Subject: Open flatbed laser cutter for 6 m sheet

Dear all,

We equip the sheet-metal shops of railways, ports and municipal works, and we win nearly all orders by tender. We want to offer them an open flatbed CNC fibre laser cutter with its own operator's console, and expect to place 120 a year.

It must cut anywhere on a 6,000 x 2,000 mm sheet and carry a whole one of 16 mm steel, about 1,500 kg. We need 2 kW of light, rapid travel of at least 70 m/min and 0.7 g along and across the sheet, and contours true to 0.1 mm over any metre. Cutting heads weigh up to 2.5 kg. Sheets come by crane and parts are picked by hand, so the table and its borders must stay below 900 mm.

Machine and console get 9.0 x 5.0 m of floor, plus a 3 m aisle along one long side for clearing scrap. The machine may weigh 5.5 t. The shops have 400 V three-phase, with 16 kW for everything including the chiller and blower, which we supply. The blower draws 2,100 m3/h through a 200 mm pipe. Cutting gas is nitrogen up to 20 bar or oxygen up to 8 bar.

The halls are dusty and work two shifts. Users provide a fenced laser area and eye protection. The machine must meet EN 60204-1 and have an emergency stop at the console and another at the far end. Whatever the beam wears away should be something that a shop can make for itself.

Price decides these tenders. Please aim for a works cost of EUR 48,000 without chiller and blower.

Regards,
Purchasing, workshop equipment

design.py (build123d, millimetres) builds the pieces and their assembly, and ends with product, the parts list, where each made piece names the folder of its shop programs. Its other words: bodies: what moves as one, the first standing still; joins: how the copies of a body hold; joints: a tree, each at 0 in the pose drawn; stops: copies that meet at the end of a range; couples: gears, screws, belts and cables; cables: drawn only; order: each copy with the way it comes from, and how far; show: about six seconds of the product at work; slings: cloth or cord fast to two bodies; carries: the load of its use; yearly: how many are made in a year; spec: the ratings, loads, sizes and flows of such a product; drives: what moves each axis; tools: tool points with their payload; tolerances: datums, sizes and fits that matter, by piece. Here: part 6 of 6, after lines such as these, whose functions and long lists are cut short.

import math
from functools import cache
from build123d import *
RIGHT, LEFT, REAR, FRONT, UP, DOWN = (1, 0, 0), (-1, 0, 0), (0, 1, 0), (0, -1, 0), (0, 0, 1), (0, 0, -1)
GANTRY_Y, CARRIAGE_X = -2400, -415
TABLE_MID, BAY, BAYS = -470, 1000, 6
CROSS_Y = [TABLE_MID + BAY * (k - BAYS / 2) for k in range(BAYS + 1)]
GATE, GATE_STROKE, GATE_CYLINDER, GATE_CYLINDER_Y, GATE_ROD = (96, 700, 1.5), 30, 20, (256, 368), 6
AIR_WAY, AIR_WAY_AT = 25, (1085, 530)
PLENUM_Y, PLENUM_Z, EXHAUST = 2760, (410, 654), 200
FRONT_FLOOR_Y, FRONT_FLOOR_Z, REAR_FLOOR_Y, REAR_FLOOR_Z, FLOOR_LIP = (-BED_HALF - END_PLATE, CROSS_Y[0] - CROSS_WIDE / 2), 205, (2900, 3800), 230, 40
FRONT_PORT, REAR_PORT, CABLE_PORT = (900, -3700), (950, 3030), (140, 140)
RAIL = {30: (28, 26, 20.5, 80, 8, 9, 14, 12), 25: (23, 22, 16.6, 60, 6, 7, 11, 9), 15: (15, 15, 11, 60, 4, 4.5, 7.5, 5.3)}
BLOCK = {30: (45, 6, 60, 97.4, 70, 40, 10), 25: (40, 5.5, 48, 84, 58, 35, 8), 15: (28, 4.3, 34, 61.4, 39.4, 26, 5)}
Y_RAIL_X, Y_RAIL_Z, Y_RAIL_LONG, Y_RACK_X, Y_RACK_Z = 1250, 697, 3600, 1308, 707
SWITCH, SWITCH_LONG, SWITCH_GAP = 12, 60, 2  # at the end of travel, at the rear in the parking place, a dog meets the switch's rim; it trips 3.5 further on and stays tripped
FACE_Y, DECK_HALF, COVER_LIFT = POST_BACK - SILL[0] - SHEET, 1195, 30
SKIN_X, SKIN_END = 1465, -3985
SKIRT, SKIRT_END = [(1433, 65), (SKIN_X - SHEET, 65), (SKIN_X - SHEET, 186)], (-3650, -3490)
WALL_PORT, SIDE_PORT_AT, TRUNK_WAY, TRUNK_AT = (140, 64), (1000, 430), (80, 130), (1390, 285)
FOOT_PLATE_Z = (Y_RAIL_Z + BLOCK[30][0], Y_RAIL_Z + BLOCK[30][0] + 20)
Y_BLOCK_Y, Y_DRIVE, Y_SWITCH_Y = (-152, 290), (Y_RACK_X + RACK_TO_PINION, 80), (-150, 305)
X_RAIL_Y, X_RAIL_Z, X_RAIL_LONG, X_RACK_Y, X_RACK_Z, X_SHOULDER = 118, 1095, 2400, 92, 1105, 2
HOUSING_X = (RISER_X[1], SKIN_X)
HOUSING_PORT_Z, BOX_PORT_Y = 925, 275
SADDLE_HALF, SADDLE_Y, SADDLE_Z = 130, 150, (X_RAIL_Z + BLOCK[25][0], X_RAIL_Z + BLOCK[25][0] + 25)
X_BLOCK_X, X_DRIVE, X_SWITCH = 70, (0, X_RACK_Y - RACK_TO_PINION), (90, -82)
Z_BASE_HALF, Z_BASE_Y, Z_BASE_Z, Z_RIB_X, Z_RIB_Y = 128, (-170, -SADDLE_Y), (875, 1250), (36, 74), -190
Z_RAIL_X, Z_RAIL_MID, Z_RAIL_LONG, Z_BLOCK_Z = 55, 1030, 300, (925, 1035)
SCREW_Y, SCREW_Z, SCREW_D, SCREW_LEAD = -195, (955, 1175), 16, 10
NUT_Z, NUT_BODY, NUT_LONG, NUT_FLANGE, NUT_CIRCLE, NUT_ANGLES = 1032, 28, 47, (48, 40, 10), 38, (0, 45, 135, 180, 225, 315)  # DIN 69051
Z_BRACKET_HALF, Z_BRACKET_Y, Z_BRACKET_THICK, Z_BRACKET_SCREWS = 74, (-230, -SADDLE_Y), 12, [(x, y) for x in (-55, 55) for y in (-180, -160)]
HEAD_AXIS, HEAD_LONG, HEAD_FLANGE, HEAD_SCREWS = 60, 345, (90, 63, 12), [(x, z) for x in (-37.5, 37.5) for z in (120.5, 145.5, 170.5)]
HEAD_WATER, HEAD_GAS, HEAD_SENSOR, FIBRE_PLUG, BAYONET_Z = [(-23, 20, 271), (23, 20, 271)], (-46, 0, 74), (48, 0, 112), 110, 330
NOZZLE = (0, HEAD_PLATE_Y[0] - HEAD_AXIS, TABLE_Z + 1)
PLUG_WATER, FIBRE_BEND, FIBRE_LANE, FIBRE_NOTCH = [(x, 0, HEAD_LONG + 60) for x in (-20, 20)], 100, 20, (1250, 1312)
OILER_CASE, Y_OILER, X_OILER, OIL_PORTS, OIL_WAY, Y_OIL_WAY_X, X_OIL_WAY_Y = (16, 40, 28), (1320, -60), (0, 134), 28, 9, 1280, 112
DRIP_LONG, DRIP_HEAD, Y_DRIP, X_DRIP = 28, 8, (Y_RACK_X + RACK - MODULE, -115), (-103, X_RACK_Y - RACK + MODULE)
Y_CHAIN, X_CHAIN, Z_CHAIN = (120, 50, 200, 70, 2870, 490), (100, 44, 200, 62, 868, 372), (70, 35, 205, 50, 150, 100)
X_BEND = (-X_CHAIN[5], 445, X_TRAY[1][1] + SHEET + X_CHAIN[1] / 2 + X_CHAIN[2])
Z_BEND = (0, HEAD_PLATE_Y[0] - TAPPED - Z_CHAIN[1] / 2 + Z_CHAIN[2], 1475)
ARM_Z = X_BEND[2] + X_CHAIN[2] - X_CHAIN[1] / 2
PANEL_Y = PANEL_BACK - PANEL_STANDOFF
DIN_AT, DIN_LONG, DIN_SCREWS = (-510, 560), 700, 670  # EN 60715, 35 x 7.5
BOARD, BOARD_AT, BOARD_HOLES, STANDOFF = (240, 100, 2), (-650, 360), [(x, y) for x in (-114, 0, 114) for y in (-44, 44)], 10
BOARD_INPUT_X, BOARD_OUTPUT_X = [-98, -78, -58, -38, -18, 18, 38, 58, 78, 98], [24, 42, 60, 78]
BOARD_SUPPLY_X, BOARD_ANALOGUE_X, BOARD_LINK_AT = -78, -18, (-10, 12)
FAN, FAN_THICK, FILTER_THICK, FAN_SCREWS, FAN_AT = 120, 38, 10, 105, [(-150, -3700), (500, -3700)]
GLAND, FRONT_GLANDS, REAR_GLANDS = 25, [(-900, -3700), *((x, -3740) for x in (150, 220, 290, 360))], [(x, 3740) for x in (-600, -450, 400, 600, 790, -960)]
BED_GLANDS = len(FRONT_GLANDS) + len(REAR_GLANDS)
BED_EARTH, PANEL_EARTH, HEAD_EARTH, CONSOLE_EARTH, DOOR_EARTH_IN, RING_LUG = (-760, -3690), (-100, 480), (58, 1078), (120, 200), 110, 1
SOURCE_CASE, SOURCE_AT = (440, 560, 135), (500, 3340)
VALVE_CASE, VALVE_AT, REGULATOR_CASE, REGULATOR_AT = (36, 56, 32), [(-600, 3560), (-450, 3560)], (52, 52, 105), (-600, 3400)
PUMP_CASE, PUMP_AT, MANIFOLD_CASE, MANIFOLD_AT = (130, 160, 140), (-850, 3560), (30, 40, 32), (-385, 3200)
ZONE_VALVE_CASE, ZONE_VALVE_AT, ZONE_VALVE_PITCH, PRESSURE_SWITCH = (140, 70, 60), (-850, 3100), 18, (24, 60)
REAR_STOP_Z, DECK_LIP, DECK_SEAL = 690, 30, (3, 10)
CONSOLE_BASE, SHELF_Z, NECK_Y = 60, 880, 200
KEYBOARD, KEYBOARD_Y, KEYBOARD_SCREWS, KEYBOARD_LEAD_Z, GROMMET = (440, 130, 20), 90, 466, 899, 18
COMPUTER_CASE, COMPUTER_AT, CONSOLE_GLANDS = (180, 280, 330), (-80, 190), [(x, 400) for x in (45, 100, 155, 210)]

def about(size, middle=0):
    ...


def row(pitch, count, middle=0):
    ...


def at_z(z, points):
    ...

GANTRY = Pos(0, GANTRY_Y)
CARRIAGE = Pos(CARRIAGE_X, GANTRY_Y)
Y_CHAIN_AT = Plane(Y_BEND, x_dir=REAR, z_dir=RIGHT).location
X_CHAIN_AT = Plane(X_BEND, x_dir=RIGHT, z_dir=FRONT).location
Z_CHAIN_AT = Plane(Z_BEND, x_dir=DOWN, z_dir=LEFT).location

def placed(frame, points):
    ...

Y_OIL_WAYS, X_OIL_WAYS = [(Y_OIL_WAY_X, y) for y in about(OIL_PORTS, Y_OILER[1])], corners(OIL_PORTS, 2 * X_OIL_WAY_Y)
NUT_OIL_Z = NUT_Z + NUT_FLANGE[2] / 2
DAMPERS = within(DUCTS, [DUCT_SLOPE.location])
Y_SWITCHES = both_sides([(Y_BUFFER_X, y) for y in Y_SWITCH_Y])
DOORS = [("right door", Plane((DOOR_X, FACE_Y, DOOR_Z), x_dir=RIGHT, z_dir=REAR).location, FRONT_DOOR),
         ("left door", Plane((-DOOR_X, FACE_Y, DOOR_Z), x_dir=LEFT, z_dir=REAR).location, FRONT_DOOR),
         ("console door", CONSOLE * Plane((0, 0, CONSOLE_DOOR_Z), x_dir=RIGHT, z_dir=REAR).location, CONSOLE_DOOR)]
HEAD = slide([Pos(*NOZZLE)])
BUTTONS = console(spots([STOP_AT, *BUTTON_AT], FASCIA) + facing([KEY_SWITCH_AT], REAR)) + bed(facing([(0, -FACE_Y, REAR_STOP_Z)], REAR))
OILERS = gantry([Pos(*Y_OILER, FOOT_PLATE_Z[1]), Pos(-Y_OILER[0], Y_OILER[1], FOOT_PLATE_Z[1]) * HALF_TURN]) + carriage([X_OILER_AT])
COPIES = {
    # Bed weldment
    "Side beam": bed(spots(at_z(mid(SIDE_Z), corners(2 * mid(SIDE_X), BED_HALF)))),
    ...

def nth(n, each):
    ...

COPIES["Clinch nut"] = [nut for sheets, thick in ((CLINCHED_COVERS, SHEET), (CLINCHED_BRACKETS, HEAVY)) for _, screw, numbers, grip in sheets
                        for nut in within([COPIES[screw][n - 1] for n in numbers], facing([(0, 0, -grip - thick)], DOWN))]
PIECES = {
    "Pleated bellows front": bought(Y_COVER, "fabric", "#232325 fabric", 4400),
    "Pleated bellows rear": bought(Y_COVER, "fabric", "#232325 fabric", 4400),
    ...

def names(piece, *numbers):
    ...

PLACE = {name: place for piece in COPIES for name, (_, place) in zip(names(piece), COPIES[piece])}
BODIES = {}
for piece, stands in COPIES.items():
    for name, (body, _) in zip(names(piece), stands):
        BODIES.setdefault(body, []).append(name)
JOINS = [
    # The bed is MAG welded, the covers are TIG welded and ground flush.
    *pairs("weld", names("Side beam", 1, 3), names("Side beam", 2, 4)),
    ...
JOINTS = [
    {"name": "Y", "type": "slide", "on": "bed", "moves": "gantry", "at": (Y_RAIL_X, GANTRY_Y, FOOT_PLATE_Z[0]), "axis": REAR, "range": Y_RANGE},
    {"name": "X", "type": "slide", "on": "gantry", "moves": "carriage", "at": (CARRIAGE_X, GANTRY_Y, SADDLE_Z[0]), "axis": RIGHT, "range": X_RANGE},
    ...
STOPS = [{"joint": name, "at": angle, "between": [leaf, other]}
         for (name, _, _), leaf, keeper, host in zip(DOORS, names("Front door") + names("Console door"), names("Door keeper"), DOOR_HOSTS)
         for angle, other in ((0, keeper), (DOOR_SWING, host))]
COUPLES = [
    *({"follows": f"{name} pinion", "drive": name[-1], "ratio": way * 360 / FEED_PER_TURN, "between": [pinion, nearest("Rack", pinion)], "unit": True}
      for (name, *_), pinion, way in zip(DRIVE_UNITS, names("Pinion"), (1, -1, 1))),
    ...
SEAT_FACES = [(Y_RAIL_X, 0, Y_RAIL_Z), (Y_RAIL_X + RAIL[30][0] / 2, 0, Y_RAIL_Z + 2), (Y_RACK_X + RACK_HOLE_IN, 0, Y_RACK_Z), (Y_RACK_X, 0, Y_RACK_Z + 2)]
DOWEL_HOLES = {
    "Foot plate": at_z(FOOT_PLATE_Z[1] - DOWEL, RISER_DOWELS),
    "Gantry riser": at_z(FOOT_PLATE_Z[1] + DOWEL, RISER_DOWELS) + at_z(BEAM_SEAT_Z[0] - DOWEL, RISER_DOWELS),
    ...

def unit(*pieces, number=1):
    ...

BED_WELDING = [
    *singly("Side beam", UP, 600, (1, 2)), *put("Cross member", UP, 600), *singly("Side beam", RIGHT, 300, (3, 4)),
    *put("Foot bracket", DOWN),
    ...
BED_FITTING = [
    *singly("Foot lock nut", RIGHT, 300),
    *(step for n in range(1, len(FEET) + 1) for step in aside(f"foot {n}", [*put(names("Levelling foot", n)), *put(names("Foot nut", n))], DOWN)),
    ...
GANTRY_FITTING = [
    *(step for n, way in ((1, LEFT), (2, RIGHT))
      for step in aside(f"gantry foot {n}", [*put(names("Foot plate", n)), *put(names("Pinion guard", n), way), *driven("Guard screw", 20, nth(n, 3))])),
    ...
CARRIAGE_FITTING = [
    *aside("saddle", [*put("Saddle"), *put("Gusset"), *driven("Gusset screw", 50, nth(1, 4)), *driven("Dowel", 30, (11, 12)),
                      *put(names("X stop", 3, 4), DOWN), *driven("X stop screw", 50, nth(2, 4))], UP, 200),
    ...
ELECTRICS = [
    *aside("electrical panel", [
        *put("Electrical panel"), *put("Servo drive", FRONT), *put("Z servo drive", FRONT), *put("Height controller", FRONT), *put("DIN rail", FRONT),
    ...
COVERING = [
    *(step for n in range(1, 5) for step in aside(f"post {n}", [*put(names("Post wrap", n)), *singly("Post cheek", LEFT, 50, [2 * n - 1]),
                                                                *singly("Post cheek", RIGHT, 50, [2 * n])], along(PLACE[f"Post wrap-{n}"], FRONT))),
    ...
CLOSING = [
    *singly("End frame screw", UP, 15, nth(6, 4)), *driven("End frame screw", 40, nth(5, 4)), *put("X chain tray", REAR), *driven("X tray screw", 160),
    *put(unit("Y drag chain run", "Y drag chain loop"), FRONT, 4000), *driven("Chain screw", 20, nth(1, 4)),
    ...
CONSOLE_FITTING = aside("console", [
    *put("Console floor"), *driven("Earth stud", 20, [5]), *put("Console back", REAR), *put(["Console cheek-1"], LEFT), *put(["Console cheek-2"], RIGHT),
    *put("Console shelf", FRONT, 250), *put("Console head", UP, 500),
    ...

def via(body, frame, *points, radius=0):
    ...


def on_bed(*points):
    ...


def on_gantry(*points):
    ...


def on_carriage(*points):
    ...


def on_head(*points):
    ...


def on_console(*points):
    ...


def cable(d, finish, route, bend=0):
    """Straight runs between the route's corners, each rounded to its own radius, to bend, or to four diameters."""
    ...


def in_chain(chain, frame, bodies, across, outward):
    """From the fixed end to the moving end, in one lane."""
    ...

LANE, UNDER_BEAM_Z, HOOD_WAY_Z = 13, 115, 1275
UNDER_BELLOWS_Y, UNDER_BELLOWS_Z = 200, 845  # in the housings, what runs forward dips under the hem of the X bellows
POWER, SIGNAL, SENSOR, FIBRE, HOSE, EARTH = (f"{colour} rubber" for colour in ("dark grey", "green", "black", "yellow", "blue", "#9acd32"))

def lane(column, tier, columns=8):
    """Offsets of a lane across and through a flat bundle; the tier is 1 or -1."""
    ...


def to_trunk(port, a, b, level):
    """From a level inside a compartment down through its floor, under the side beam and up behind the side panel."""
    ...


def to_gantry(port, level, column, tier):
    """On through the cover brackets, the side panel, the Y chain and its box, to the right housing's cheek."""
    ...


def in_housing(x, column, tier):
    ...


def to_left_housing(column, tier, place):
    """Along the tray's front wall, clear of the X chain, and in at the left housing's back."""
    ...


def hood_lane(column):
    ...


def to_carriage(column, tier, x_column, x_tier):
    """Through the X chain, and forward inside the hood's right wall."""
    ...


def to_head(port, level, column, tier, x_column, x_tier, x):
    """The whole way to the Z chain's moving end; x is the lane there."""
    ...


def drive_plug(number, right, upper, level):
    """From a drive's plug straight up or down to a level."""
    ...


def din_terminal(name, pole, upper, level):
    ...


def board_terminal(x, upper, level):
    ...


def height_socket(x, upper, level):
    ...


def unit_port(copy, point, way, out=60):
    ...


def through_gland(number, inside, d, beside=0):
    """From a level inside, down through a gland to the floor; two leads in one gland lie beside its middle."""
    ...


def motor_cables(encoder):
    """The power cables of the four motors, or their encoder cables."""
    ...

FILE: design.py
def switch_lead(number):
    """Four thin leads share a lane: those of the Y switches, or those of the X and Z switches."""
    k = number - 1
    across, through, level = 0.34 * (k % 2) - 0.17, 0.6 * (k // 2 % 2) - 0.3, 264 + 5 * k
    column, tier = 3 + across, (1 if k < 4 else -1) + through
    start = board_terminal(BOARD_INPUT_X[k], False, level) + to_gantry(FRONT_PORT, level, column, tier)
    body, place = COPIES["Limit switch"][k]
    tail = via(body, place, (0, 0, SWITCH_LONG + 40), (0, 0, SWITCH_LONG + 3))
    if k < 4:
        x, y = Y_SWITCHES[k]
        past = math.copysign(HOUSING_X[0] + 35, x)
        way = on_gantry(in_housing(SKIN_X - 60, column, tier)) if k < 2 else to_left_housing(column, tier, k)
        if y < 0:
            way += on_gantry((x, BOX_PORT_Y - 20, HOUSING_PORT_Z), *at_z(UNDER_BELLOWS_Z + 10, [(past, UNDER_BELLOWS_Y), (past, y), (x, y)]))
        else:
            way += on_gantry((x, y, HOUSING_PORT_Z))
    else:
        x, y, _ = tail[0][1] - CARRIAGE.position
        z = HOOD_WAY_Z + 5 * k
        way = to_carriage(column, tier, 2 + across, 1 + through) + on_carriage((hood_lane(2), 220, z), (hood_lane(2), -45, z), (x, y, z))
    return cable(4, SENSOR, start + way + tail)


def to_rear(start, level, lane_z, end):
    """Along the trunk's outer side from the front compartment to the rear one."""
    return [*start, *to_trunk(FRONT_PORT, -lane_z, 24, level), *to_trunk(REAR_PORT, lane_z, 24, end[-1][1].Z)[::-1], *end[::-1]]


def link(d, start, end, finish=SENSOR):
    return cable(d, finish, start + end[::-1])


SOURCE_FACE, SOURCE_MID = -SOURCE_CASE[1] / 2, SOURCE_CASE[2] / 2
SOURCE_Z, VALVE_Z = REAR_FLOOR_Z + SOURCE_MID, REAR_FLOOR_Z + VALVE_CASE[2] / 2
OVER_RAIL, UNDER_RAIL, COMPUTER_TOP = DIN_AT[1] + 85, DIN_AT[1] - 90, COMPUTER_CASE[2]


def valve_port(number, side):
    return unit_port(f"Gas valve-{number}", (side * VALVE_CASE[0] / 2, 0, VALVE_CASE[2] / 2), (side, 0, 0), MANIFOLD_AT[0] - VALVE_AT[1][0] - VALVE_CASE[0] / 2)


def manifold_port(way):
    return unit_port("Gas manifold-1", (way[0] * MANIFOLD_CASE[0] / 2, way[1] * MANIFOLD_CASE[1] / 2, MANIFOLD_CASE[2] / 2), way, 60)


def computer_port(x, y):
    return unit_port("Computer-1", (x, y, COMPUTER_TOP), UP, 150)


def floor_lead(d, number, port, level, end):
    """From behind the console to the bed, forward behind the skirt, outside the feet, and in under the front compartment; number counts the four leads."""
    start, stop = through_gland(BED_GLANDS + number, COMPUTER_TOP + 220, d), through_gland(1 + number, level, d, -3.5 * (number == 4))  # the gate's lead joins the last
    x, y, ahead = SKIRT[0][0] - 20 * number, 1300 + 80 * number, CROSS_Y[0] - 200 + 20 * number
    return link(d, port + start + on_bed(*at_z(d / 2 + 1, [(SKIN_X + 60, y), (x, y), (x, ahead), (stop[-1][1].X, ahead)])), end + stop, "grey rubber")


def source_socket(x, out):
    return unit_port("Laser source-1", (x, SOURCE_FACE - 20, SOURCE_MID), FRONT, out)


def button_lead(number, x=0):
    return via(*BUTTONS[number], (x, 0, -47), (x, 0, -110))


def fibre():
    """It bends no tighter than 100 where it lies still, and 200 in the chains."""
    (a, b), (c, _), trunk_x, y = lane(6, 1), lane(1, 1, 5), TRUNK_AT[0], REAR_FLOOR_Y[0] - 100
    y_chain = in_chain(Y_CHAIN, GANTRY * Y_CHAIN_AT, ("bed", "gantry"), a, b)
    x_chain = in_chain(X_CHAIN, CARRIAGE * X_CHAIN_AT, ("gantry", "carriage"), -c, b)
    (x, _, low), high, x_lane, plug = y_chain[0][1], y_chain[-1][1].Z, X_BEND[1] + c, HEAD_LONG + FIBRE_PLUG
    return cable(10, FIBRE, [
        *unit_port("Laser source-1", (120, SOURCE_FACE - 40, SOURCE_MID), FRONT, 220),
        *on_bed((950, y, 130), (trunk_x, y, 130), (trunk_x, y - 260, 330), (trunk_x, 1130, 330), (1480, 985, 445), (x, 800, 420), (x, 600, low)), *y_chain,
        *on_gantry((x, 325, high), (1475, 296, 945), (1290, 400, HOUSING_PORT_Z), (1050, x_lane, x_chain[0][1].Z)), *x_chain,
        *on_carriage((172, x_lane, x_chain[-1][1].Z), (FIBRE_LANE, Z_BEND[1] + Z_CHAIN[2], ARM_Z + 7)),
        *in_chain(Z_CHAIN, CARRIAGE * Z_CHAIN_AT, ("carriage", "Z slide"), -FIBRE_LANE, 0)[1:],
        *via("Z slide", CARRIAGE, (FIBRE_LANE, Z_BEND[1] - Z_CHAIN[2], Z_BEND[2] - Z_CHAIN[5] - 32)), *on_head((0, 0, plug + 32), (0, 0, plug))], FIBRE_BEND)


def head_water(tier, x_column, end):
    """From the chiller's warmer circuit; the two tubes share a gland."""
    (x, y), level = REAR_GLANDS[4], SOURCE_Z + 30 * tier
    start = on_bed((x + 4 * tier, -FACE_Y, 4), (x + 4 * tier, y, 4), (x + 4 * tier, y, level))
    return cable(6, HOSE, start + to_head(REAR_PORT, level, 7, tier, x_column, -1, 10 * tier) + on_head(*end))


def oiler_top(number, y, out):
    return via(*OILERS[number], (0, y, OILER_CASE[2]), (0, y, OILER_CASE[2] + out))


def oiler_side(number, y, out):
    return via(*OILERS[number], (-OILER_CASE[0] / 2, y, 20), (-OILER_CASE[0] / 2 - out, y, 20))


def oiler_end(number, x, out):
    return via(*OILERS[number], (x, math.copysign(OILER_CASE[1] / 2, out), 24), (x, out, 24))


def to_dripper(number):
    return via(*COPIES["Oil dripper"][number], (0, 0, 24), (0, 0, DRIP_HEAD))


def oil_lines():
    """From the pump to the right foot, on to the left foot and the saddle, and to each Y and X block, the three racks, the Z rails and the ball nut."""
    up, past, lines = 30, Y_OIL_WAY_X, []
    level = FOOT_PLATE_Z[1] + OILER_CASE[2] + up
    past_motor = [on_gantry((past + 5 * k, 0, level), (past + 5 * k, UNDER_BELLOWS_Y, level)) for k in (-1, 0, 1)]
    pump = unit_port("Oil pump-1", (55, -25, PUMP_CASE[2] + 40), RIGHT)
    lines.append(pump + to_gantry(REAR_PORT, pump[0][1].Z, 4.8, 1) + on_gantry(in_housing(1330, 4.8, 1)) + (oiler_top(0, -14, up) + past_motor[0])[::-1])
    lines.append(oiler_top(0, 0, up) + past_motor[1] + to_left_housing(1, 0, 4)
                 + on_gantry((-1345, BOX_PORT_Y, HOUSING_PORT_Z), (-past, UNDER_BELLOWS_Y, level), (-past, 0, level)) + oiler_top(1, 0, up)[::-1])
    lines.append(oiler_top(0, 14, up) + past_motor[2] + to_carriage(4.8, 1, -1, 1) + on_carriage((hood_lane(-1), X_OILER[1], ARM_Z + 30)) + oiler_top(2, 0, 55)[::-1])
    y_nipple, x_nipple = Y_RAIL_Z + BLOCK[30][0] - 9, X_RAIL_Z + BLOCK[25][0] - 9
    for number, side in enumerate((1, -1)):
        for (x, y), middle, way in zip(Y_OIL_WAYS, Y_BLOCK_Y, (1, -1)):
            end = middle + way * BLOCK[30][3] / 2
            lines.append(oiler_side(number, side * (y - Y_OILER[1]), Y_OILER[0] - x - OILER_CASE[0] / 2)
                         + on_gantry((side * x, y, y_nipple), (side * Y_RAIL_X, end + way * 25, y_nipple), (side * Y_RAIL_X, end, y_nipple)))
    for x, y in X_OIL_WAYS:
        side, z = math.copysign(1, x), SADDLE_Z[1] + OILER_CASE[2] + 20
        start = (oiler_side(2, -x, X_OILER[1] - y - OILER_CASE[0] / 2) if y > 0
                 else oiler_top(2, -x, 20) + on_carriage((side * 103, X_OILER[1], z), (side * 103, y, z), (x, y, z)))
        lines.append(start + on_carriage((x, y, x_nipple), (side * (X_BLOCK_X - BLOCK[25][3] / 2), y, x_nipple)))
    lines += [oiler_end(0, 0, -30) + to_dripper(0), oiler_end(1, 0, 30) + to_dripper(1), oiler_end(2, 5, -X_DRIP[0]) + to_dripper(2)]
    rail_y, rail_top = Z_RIB_Y - RAIL[15][1] / 2, Z_RAIL_MID + Z_RAIL_LONG / 2
    for side in (1, -1):
        x = side * (Z_BRACKET_HALF + 8)
        lines.append(oiler_end(2, -5, -x) + on_carriage((x, X_OILER[1] - 5, HOOD_WAY_Z), (x, rail_y, HOOD_WAY_Z), (x, rail_y, rail_top + 60),
                                                       (side * Z_RAIL_X, rail_y, rail_top + 30), (side * Z_RAIL_X, rail_y, rail_top)))
    z_chain = in_chain(Z_CHAIN, CARRIAGE * Z_CHAIN_AT, ("carriage", "Z slide"), 0, -8)
    lines.append(oiler_top(2, 7, 40) + z_chain
                 + via("Z slide", CARRIAGE, (0, z_chain[-1][1].Y - GANTRY_Y, NUT_OIL_Z), (0, SCREW_Y - NUT_FLANGE[1] / 2, NUT_OIL_Z)))
    return [cable(4, HOSE, line) for line in lines]


def air_line(number):
    """Copper tube from a bay's valve through the plenum and along the duct to a damper's cylinder."""
    left, bay = divmod(number - 1, BAYS)
    u, v, _ = Vector(*AIR_WAY_AT) + Vector(4.4, 0).rotate(Axis.Z, 360 * bay / BAYS)
    x, outlet = -u if left else u, (row(ZONE_VALVE_PITCH, BAYS)[bay], -ZONE_VALVE_CASE[1] / 2, 14 + 10 * left)
    valve = unit_port("Zone valves-1", outlet, FRONT, 230 - 6 * bay)
    cylinder = unit_port(f"Damper frame-{number}", (0, GATE_CYLINDER_Y[1] - 10, -1.5 * GATE_CYLINDER), DOWN, 40)
    start, end = valve[1][1], cylinder[1][1]
    return link(4, valve + on_bed((start.X, start.Y, PLENUM_Z[0] - 10), (x, start.Y, PLENUM_Z[0] - 10), (x, start.Y, v), (x, end.Y, v)), cylinder, "copper")


def earth_lug(number, out=25):
    return via(*COPIES["Earth lug"][number - 1], (16, 0, 3), (16 + out, 0, 3))


def door_earth(number):
    """From a door's lug in a loop behind its hinge."""
    _, frame, (wide, _) = DOORS[number - 1]
    return earth_lug(number) + via("bed", frame, (wide / 2 - 40, 0, 70), (wide / 2 - 90, 0, 130))


def earth_leads():
    def from_strip(level):
        return din_terminal("Terminal strip", 9, False, level)
    ahead = from_strip(460) + on_bed((DIN_AT[0] + 295, FACE_Y + 130, 460))
    routes = [(ahead, door_earth(1)), (ahead, door_earth(2)), (ahead, earth_lug(4)), (from_strip(PANEL_EARTH[1]), earth_lug(6)),
              (computer_port(70, 0) + on_console((CONSOLE_EARTH[0] + 60, CONSOLE_EARTH[1], COMPUTER_TOP + 220)), earth_lug(5, 44)), (earth_lug(5, 60), door_earth(3)),
              (from_strip(450) + on_bed((-130, PANEL_Y - 70, 450), (-130, PANEL_Y - 70, 290)) + to_head(FRONT_PORT, 290, 5.2, 1, -1, -1, 3), earth_lug(7, 150))]
    return [link(5, start, end, EARTH) for start, end in routes]


CABLES = [
    *motor_cables(encoder=False), *motor_cables(encoder=True), *(switch_lead(n) for n in range(1, 9)),
    # To the head: fibre, gap sensor, gas, and water through the head and the fibre's plug
    fibre(),
    cable(5, SENSOR, height_socket(0, False, 266) + to_head(FRONT_PORT, 266, 5, -1, 2, -1, -3) + on_head((*HEAD_SENSOR[:2], HEAD_LONG + 90), HEAD_SENSOR)),
    cable(10, HOSE, manifold_port(FRONT) + on_bed((MANIFOLD_AT[0], 2850, VALVE_Z + 40), (700, 2850, VALVE_Z + 40)) + to_head(REAR_PORT, VALVE_Z + 40, 6, -1, 0, 1, -20)
          + on_head((-95, 0, HEAD_LONG), (-95, *HEAD_GAS[1:]), HEAD_GAS)),
    head_water(1, 1, [(*HEAD_WATER[0][:2], HEAD_LONG + 90), HEAD_WATER[0]]), head_water(-1, 0, [(-55, 0, HEAD_LONG + 130), (-55, *PLUG_WATER[0][1:]), PLUG_WATER[0]]),
    cable(6, HOSE, on_head(HEAD_WATER[1], (*HEAD_WATER[1][:2], HEAD_LONG - 40), (65, 0, HEAD_LONG + 15), (65, *PLUG_WATER[1][1:]), PLUG_WATER[1])),
    *oil_lines(),
    # Rear compartment: water from and to the chiller, gas in, and the leads from the panel
    *(link(16, unit_port("Laser source-1", (x, 25 - SOURCE_FACE, SOURCE_MID), REAR)[:1] + through_gland(gland, SOURCE_Z, 16), on_bed((SOURCE_AT[0] + x, -FACE_Y, 9)), HOSE)
      for gland, x in zip((8, 9), about(200))),
    link(10, on_bed((REAR_GLANDS[0][0], -FACE_Y, 6)) + through_gland(6, VALVE_Z + 60, 10)[::-1] + on_bed((-690, REGULATOR_AT[1], VALVE_Z + 60)),
         unit_port("Gas regulator-1", (-26, 0, 76), LEFT, 10), HOSE),
    link(10, unit_port("Gas regulator-1", (26, 0, VALVE_CASE[2] / 2), RIGHT, 39), valve_port(1, 1), HOSE),
    link(10, on_bed((REAR_GLANDS[1][0], -FACE_Y, 6)) + through_gland(7, VALVE_Z + 40, 10)[::-1], valve_port(2, -1), HOSE),
    link(10, valve_port(1, -1) + on_bed((-665, MANIFOLD_AT[1], VALVE_Z)), manifold_port(LEFT), HOSE), link(10, valve_port(2, 1), manifold_port(REAR), HOSE),
    cable(12, POWER, to_rear(din_terminal("Source breaker", 1, False, 455) + on_bed((-500, PANEL_Y - 100, 440)), 300, -40, source_socket(-120, 150))),
    cable(8, SENSOR, to_rear(din_terminal("Safety relay", 1, False, 465) + on_bed((-150, PANEL_Y - 70, 450)), 315, -25, source_socket(0, 130))),
    cable(6, SIGNAL, to_rear(height_socket(45, False, 270), 270, -12, source_socket(-60, 140))),
    *(cable(5, SENSOR, to_rear(board_terminal(x, True, 440 + 6 * k) + on_bed((0, PANEL_Y - 70, 440 + 6 * k), (150, PANEL_Y - 70, 370 + 6 * k)), 370 + 6 * k, 10 * k,
                               unit_port(*port)))
      for k, (x, port) in enumerate(zip(BOARD_OUTPUT_X[:3] + [BOARD_ANALOGUE_X], (
          ("Gas valve-1", (30, 0, 68), UP, 85), ("Gas valve-2", (30, 0, 68), UP, 92), ("Oil pump-1", (0, -70, 167), FRONT), ("Gas regulator-1", (0, 0, 119), UP, 55))))),
    # Alarms of gas pressure and chiller, the rear emergency stop, and the zone valves with their air
    cable(5, SENSOR, to_rear(board_terminal(BOARD_INPUT_X[8], False, 278), 278, 38, unit_port("Pressure switch-1", (0, 0, PRESSURE_SWITCH[1]), UP))),
    cable(5, SENSOR, to_rear(board_terminal(BOARD_INPUT_X[9], False, 284), 284, 45,
                             via("bed", Pos(*REAR_GLANDS[4]), (0, 200, 4), (0, 5, 4), (0, 5, SOURCE_Z + 60)))),
    cable(6, SENSOR, to_rear(din_terminal("Safety relay", 0, False, 472) + on_bed((-150, PANEL_Y - 82, 456)), 322, 52,
                             button_lead(4) + on_bed((EXHAUST, -FACE_Y - 110, REAR_STOP_Z), (EXHAUST, -FACE_Y - 110, 410)))),
    cable(6, SIGNAL, to_rear(height_socket(60, False, 275), 275, -52, unit_port("Zone valves-1", (62, 0, ZONE_VALVE_CASE[2]), UP, 100))),
    link(10, on_bed((REAR_GLANDS[5][0], -FACE_Y, 6)) + through_gland(BED_GLANDS, VALVE_Z + 50, 10)[::-1],
         unit_port("Zone valves-1", (-ZONE_VALVE_CASE[0] / 2, 0, 20), LEFT), HOSE),
    *(air_line(n) for n in nth(1, len(DAMPERS))),
    # Panel
    link(16, on_bed((-SKIN_X, FRONT_GLANDS[0][1], 9)) + through_gland(1, OVER_RAIL + 12, 16)[::-1], din_terminal("Main breaker", 1, True, OVER_RAIL + 12)),
    link(6, on_bed(*((x, FRONT_GLANDS[4][1] - 60, 4) for x in (-SKIN_X, FRONT_GLANDS[4][0] + 5))) + through_gland(5, 445, 6, 5)[::-1],
         din_terminal("Safety relay", 1, False, 445)),  # from the fence's gate
    *(link(d, din_terminal(*start, upper, level), din_terminal(*end, upper, level)) for d, start, end, upper, level in (
        (8, ("Main breaker", 0), ("Terminal strip", 3), False, UNDER_RAIL), (6, ("Terminal strip", 4), ("Source breaker", 0), True, OVER_RAIL + 18),
        (6, ("Terminal strip", 2), ("Drive breaker", 0), True, OVER_RAIL + 10), (5, ("Terminal strip", 0), ("Control breaker", 0), True, OVER_RAIL),
        (6, ("Drive breaker", 0), ("Contactor", 0), False, UNDER_RAIL + 14), (5, ("Control breaker", 0), ("Mains filter", 0), False, UNDER_RAIL + 22),
        (5, ("Mains filter", 2), ("Power supply", 3), True, OVER_RAIL - 10), (4, ("Power supply", 0), ("Safety relay", 0), False, UNDER_RAIL + 24),
        (4, ("Safety relay", 0), ("Contactor", 1), True, OVER_RAIL - 20))),
    *(link(8, din_terminal("Contactor", n, True, OVER_RAIL + 20 - 9 * n), drive_plug(n, False, True, OVER_RAIL + 20 - 9 * n), POWER) for n in range(4)),
    *(link(5, drive_plug(n, bus, True, OVER_RAIL - 20), drive_plug(n + 1, bus, True, OVER_RAIL - 20), SIGNAL if bus else SENSOR) for n in range(3) for bus in (False, True)),
    link(5, din_terminal("Safety relay", 1, True, OVER_RAIL - 16), drive_plug(3, False, True, OVER_RAIL - 16)),
    link(5, din_terminal("Power supply", 1, True, OVER_RAIL - 4), drive_plug(3, False, True, OVER_RAIL - 4)),
    link(5, height_socket(30, True, OVER_RAIL - 150) + on_bed((100, PANEL_Y - 100, OVER_RAIL - 30)), drive_plug(3, True, True, OVER_RAIL - 30), SIGNAL),
    link(5, din_terminal("Safety relay", 0, False, UNDER_RAIL - 10), board_terminal(BOARD_SUPPLY_X, True, UNDER_RAIL - 10)),
    link(4, din_terminal("Power supply", 1, False, UNDER_RAIL - 20), height_socket(-30, True, UNDER_RAIL - 20)),
    *(link(4, board_terminal(BOARD_OUTPUT_X[3], True, 434) + on_bed((BOARD_AT[0] + 150, PANEL_Y - 90, 434), (BOARD_AT[0] + 200, y, FRONT_FLOOR_Z + 58), (x - 150, y, FRONT_FLOOR_Z + 58)),
           unit_port(f"Fan-{n}", (-FAN / 2, 0, FAN_THICK / 2), LEFT, 30)) for n, (x, y) in enumerate(FAN_AT, 1)),
    *earth_leads(),
    # Console: mains, control cable, drive bus and stop circuit to the panel; buttons, monitor and keyboard
    floor_lead(9, 1, computer_port(60, 120), OVER_RAIL, din_terminal("Mains filter", 1, True, OVER_RAIL)),
    floor_lead(12, 2, computer_port(30, 90), 330, via("bed", PLACE["Terminal board-1"], (*BOARD_LINK_AT, 10), (*BOARD_LINK_AT, 110))),
    floor_lead(9, 3, computer_port(60, 60), 290, drive_plug(0, True, True, OVER_RAIL) + on_bed((860, PANEL_Y - 210, OVER_RAIL), (860, PANEL_Y - 210, 290))),
    floor_lead(9, 4, button_lead(0, -5) + on_console((CONSOLE_GLANDS[3][0], CONSOLE_GLANDS[3][1], SHELF_Z)), 350,
               din_terminal("Safety relay", 1, False, 455) + on_bed((-330, PANEL_Y - 130, 455))),
    link(5, button_lead(3, 5), button_lead(0, 5)),
    *(link(5, computer_port(20 * k - 60, 60), button_lead(k, -5)) for k in (1, 2)),
    link(8, computer_port(-60, 100), unit_port("Monitor-1", (0, 0, -30), DOWN)),
    link(4, computer_port(-60, 20) + on_console((0, NECK_Y + 40, KEYBOARD_LEAD_Z)), on_console((0, KEYBOARD_Y + KEYBOARD[1] / 2, KEYBOARD_LEAD_Z))),
]


product = {
    "name": "CNC fiber laser cutting machine 6020, open flatbed gantry",
    "yearly": 120,
    "pieces": PIECES,
    "bodies": BODIES,
    "joins": JOINS,
    "joints": JOINTS,
    "stops": STOPS,
    # Each motor drives its axis; the couples are written from the axis back to the motor
    "couples": COUPLES,
    # On the squeezed buffers the Y bellows keep 354 of room and the X bellows 249, against 328 and 125 when folded flat.
    "slings": [*([name, "bed", "gantry"] for name in names("Pleated bellows front") + names("Pleated bellows rear")),
               *([name, "gantry", "carriage"] for name in unit("Pleated bellows left", "Pleated bellows right"))],
    # Thrust: motor torque x 5 x 0.95 over the pinion's radius; on Z, torque x 2 pi x 0.9 over the lead.
    # At 1.2 g the Y drive nearer the carriage gives 2750 N and the X drive 1300 N; the Z brake holds 800 N against 100.
    "drives": [{"joint": "Y", "by": unit("Y servo stator", "Y servo rotor"), "rated": 1070, "peak": 3200, "speed": 1333},
               {"joint": "Y", "by": unit("Y servo stator", "Y servo rotor", number=2), "rated": 1070, "peak": 3200, "speed": 1333},
               {"joint": "X", "by": unit("X servo stator", "X servo rotor"), "rated": 710, "peak": 2100, "speed": 1333},
               {"joint": "Z", "by": unit("Z servo stator", "Z servo rotor"), "rated": 700, "peak": 2100, "speed": 500, "brake": True}],
    # The payload is the heaviest cutting head, counted on top of the one that is drawn.
    "tools": [{"on": "Nozzle-1", "at": placed(CARRIAGE, [NOZZLE])[0], "payload_kg": 2.5}],
    "carries": [{"on": names("Slat"), "newtons": 14800}],  # a whole sheet of 16 mm steel

    # Rails
    #   400 V 3-phase, 40 A: mains lead 5 x 6 mm2 from the wall's isolator > main breaker > terminal strip > three breakers
    #   400 V 3-phase, 20 A: source breaker > laser source (12 A)
    #   400 V 3-phase, 16 A: drive breaker > contactor > the four servo drives; Z takes one phase and neutral
    #   230 V, 6 A: control breaker > mains filter > power supply (1.2 A) and, by the console's lead, the computer (1.2 A)
    #   24 V, 10 A: power supply > the drives' control side (2 A), height controller and zone valves (0.7 A), safety relay > terminal board (4 A fuse)
    #   earth: terminal strip > studs on bed and doors, panel, head plate; the motors' earth cores > gantry and carriage; console lead > its studs
    # Loads
    #   right Y, left Y and X motors (5.4 A, 16 A peak) and their encoders: servo drives 1, 2 and 3, by 4 x 1.5 mm2 and an encoder cable each
    #   Z motor (2.8 A, 9 A peak), its brake (0.3 A) and encoder: Z servo drive and its brake output, by 6 x 0.75 mm2 and an encoder cable
    #   eight limit switches: inputs 1 to 8 of the terminal board, all wired to open at the limit; gap sensor: height controller, coaxial cable
    #   two gas valves (0.4 A each), oil pump (0.8 A), two fans (0.5 A) and the regulator: terminal board, by the control cable from the computer
    #   gas pressure switch and the chiller's flow and temperature contact: inputs 9 and 10, a lead each; an open contact holds the beam off
    #   drives, height controller, laser source and zone valves: one bus from the computer's motion card; the valves follow Y
    #   two emergency stops, on the console and the rear cover, and the switch on the fence's gate, which the fence's builder fits:
    #     two NC contacts each, in series in two channels > stop cables and gate lead > safety relay (stop category 1).
    #     At once it opens the source's interlock, cuts the terminal board, so that the gas valves shut, and with it the drives' stop input:
    #     they brake into their resistors within 0.1 s. After 0.3 s it takes off the torque and drops the contactor, and the Z brake falls in.
    #   key switch: by the console's stop cable, one contact lies in the source's interlock and the other resets the relay, which starts nothing
    #   start and stop buttons, monitor and keyboard: computer
    "cables": CABLES,
    "tolerances": {"Seat bar": {"general": "ISO 2768-mK", "features": [{"at": at, "place": 0.025} for at in SEAT_FACES]},
                   **{piece: {"general": "ISO 2768-mK", "features": [{"at": at, "size": "H7", "position": 0.03} for at in holes]}
                      for piece, holes in DOWEL_HOLES.items()}},
    # The bed is stress relieved, milled and painted after its welding; cables and the capped fibre are drawn through the ports end first,
    # and laid into the open chains; the bellows go on folded up, and rail gear clips on from the front
    "order": BED_WELDING + BED_FITTING + GANTRY_FITTING + ELECTRICS + COVERING + CARRIAGE_FITTING + CLOSING + CONSOLE_FITTING,
    "show": [{"move": {"Z": 110}, "seconds": 0.4}, {"move": {"X": -450, "Y": 100}, "seconds": 0.5}, {"move": {"Z": 2}, "seconds": 0.4},
             {"move": {"X": 750}, "seconds": 1.3}, {"move": {"Y": 900}, "seconds": 1}, {"move": {"X": -50}, "seconds": 1},
             {"move": {"X": -450, "Y": 100}, "seconds": 1}, {"move": {"Z": 110}, "seconds": 0.4}],
    "spec": {"grams": 4500000, "volts": 400, "watts": 16000,
             "flows": [{"of": "air", "bar": 20, "bore": 2, "in": placed(HEAD[0][1], [Vector(HEAD_GAS) + (3, 0, 0)])[0], "out": placed(HEAD[0][1], [(0, 0, 2)])[0]}]},
}
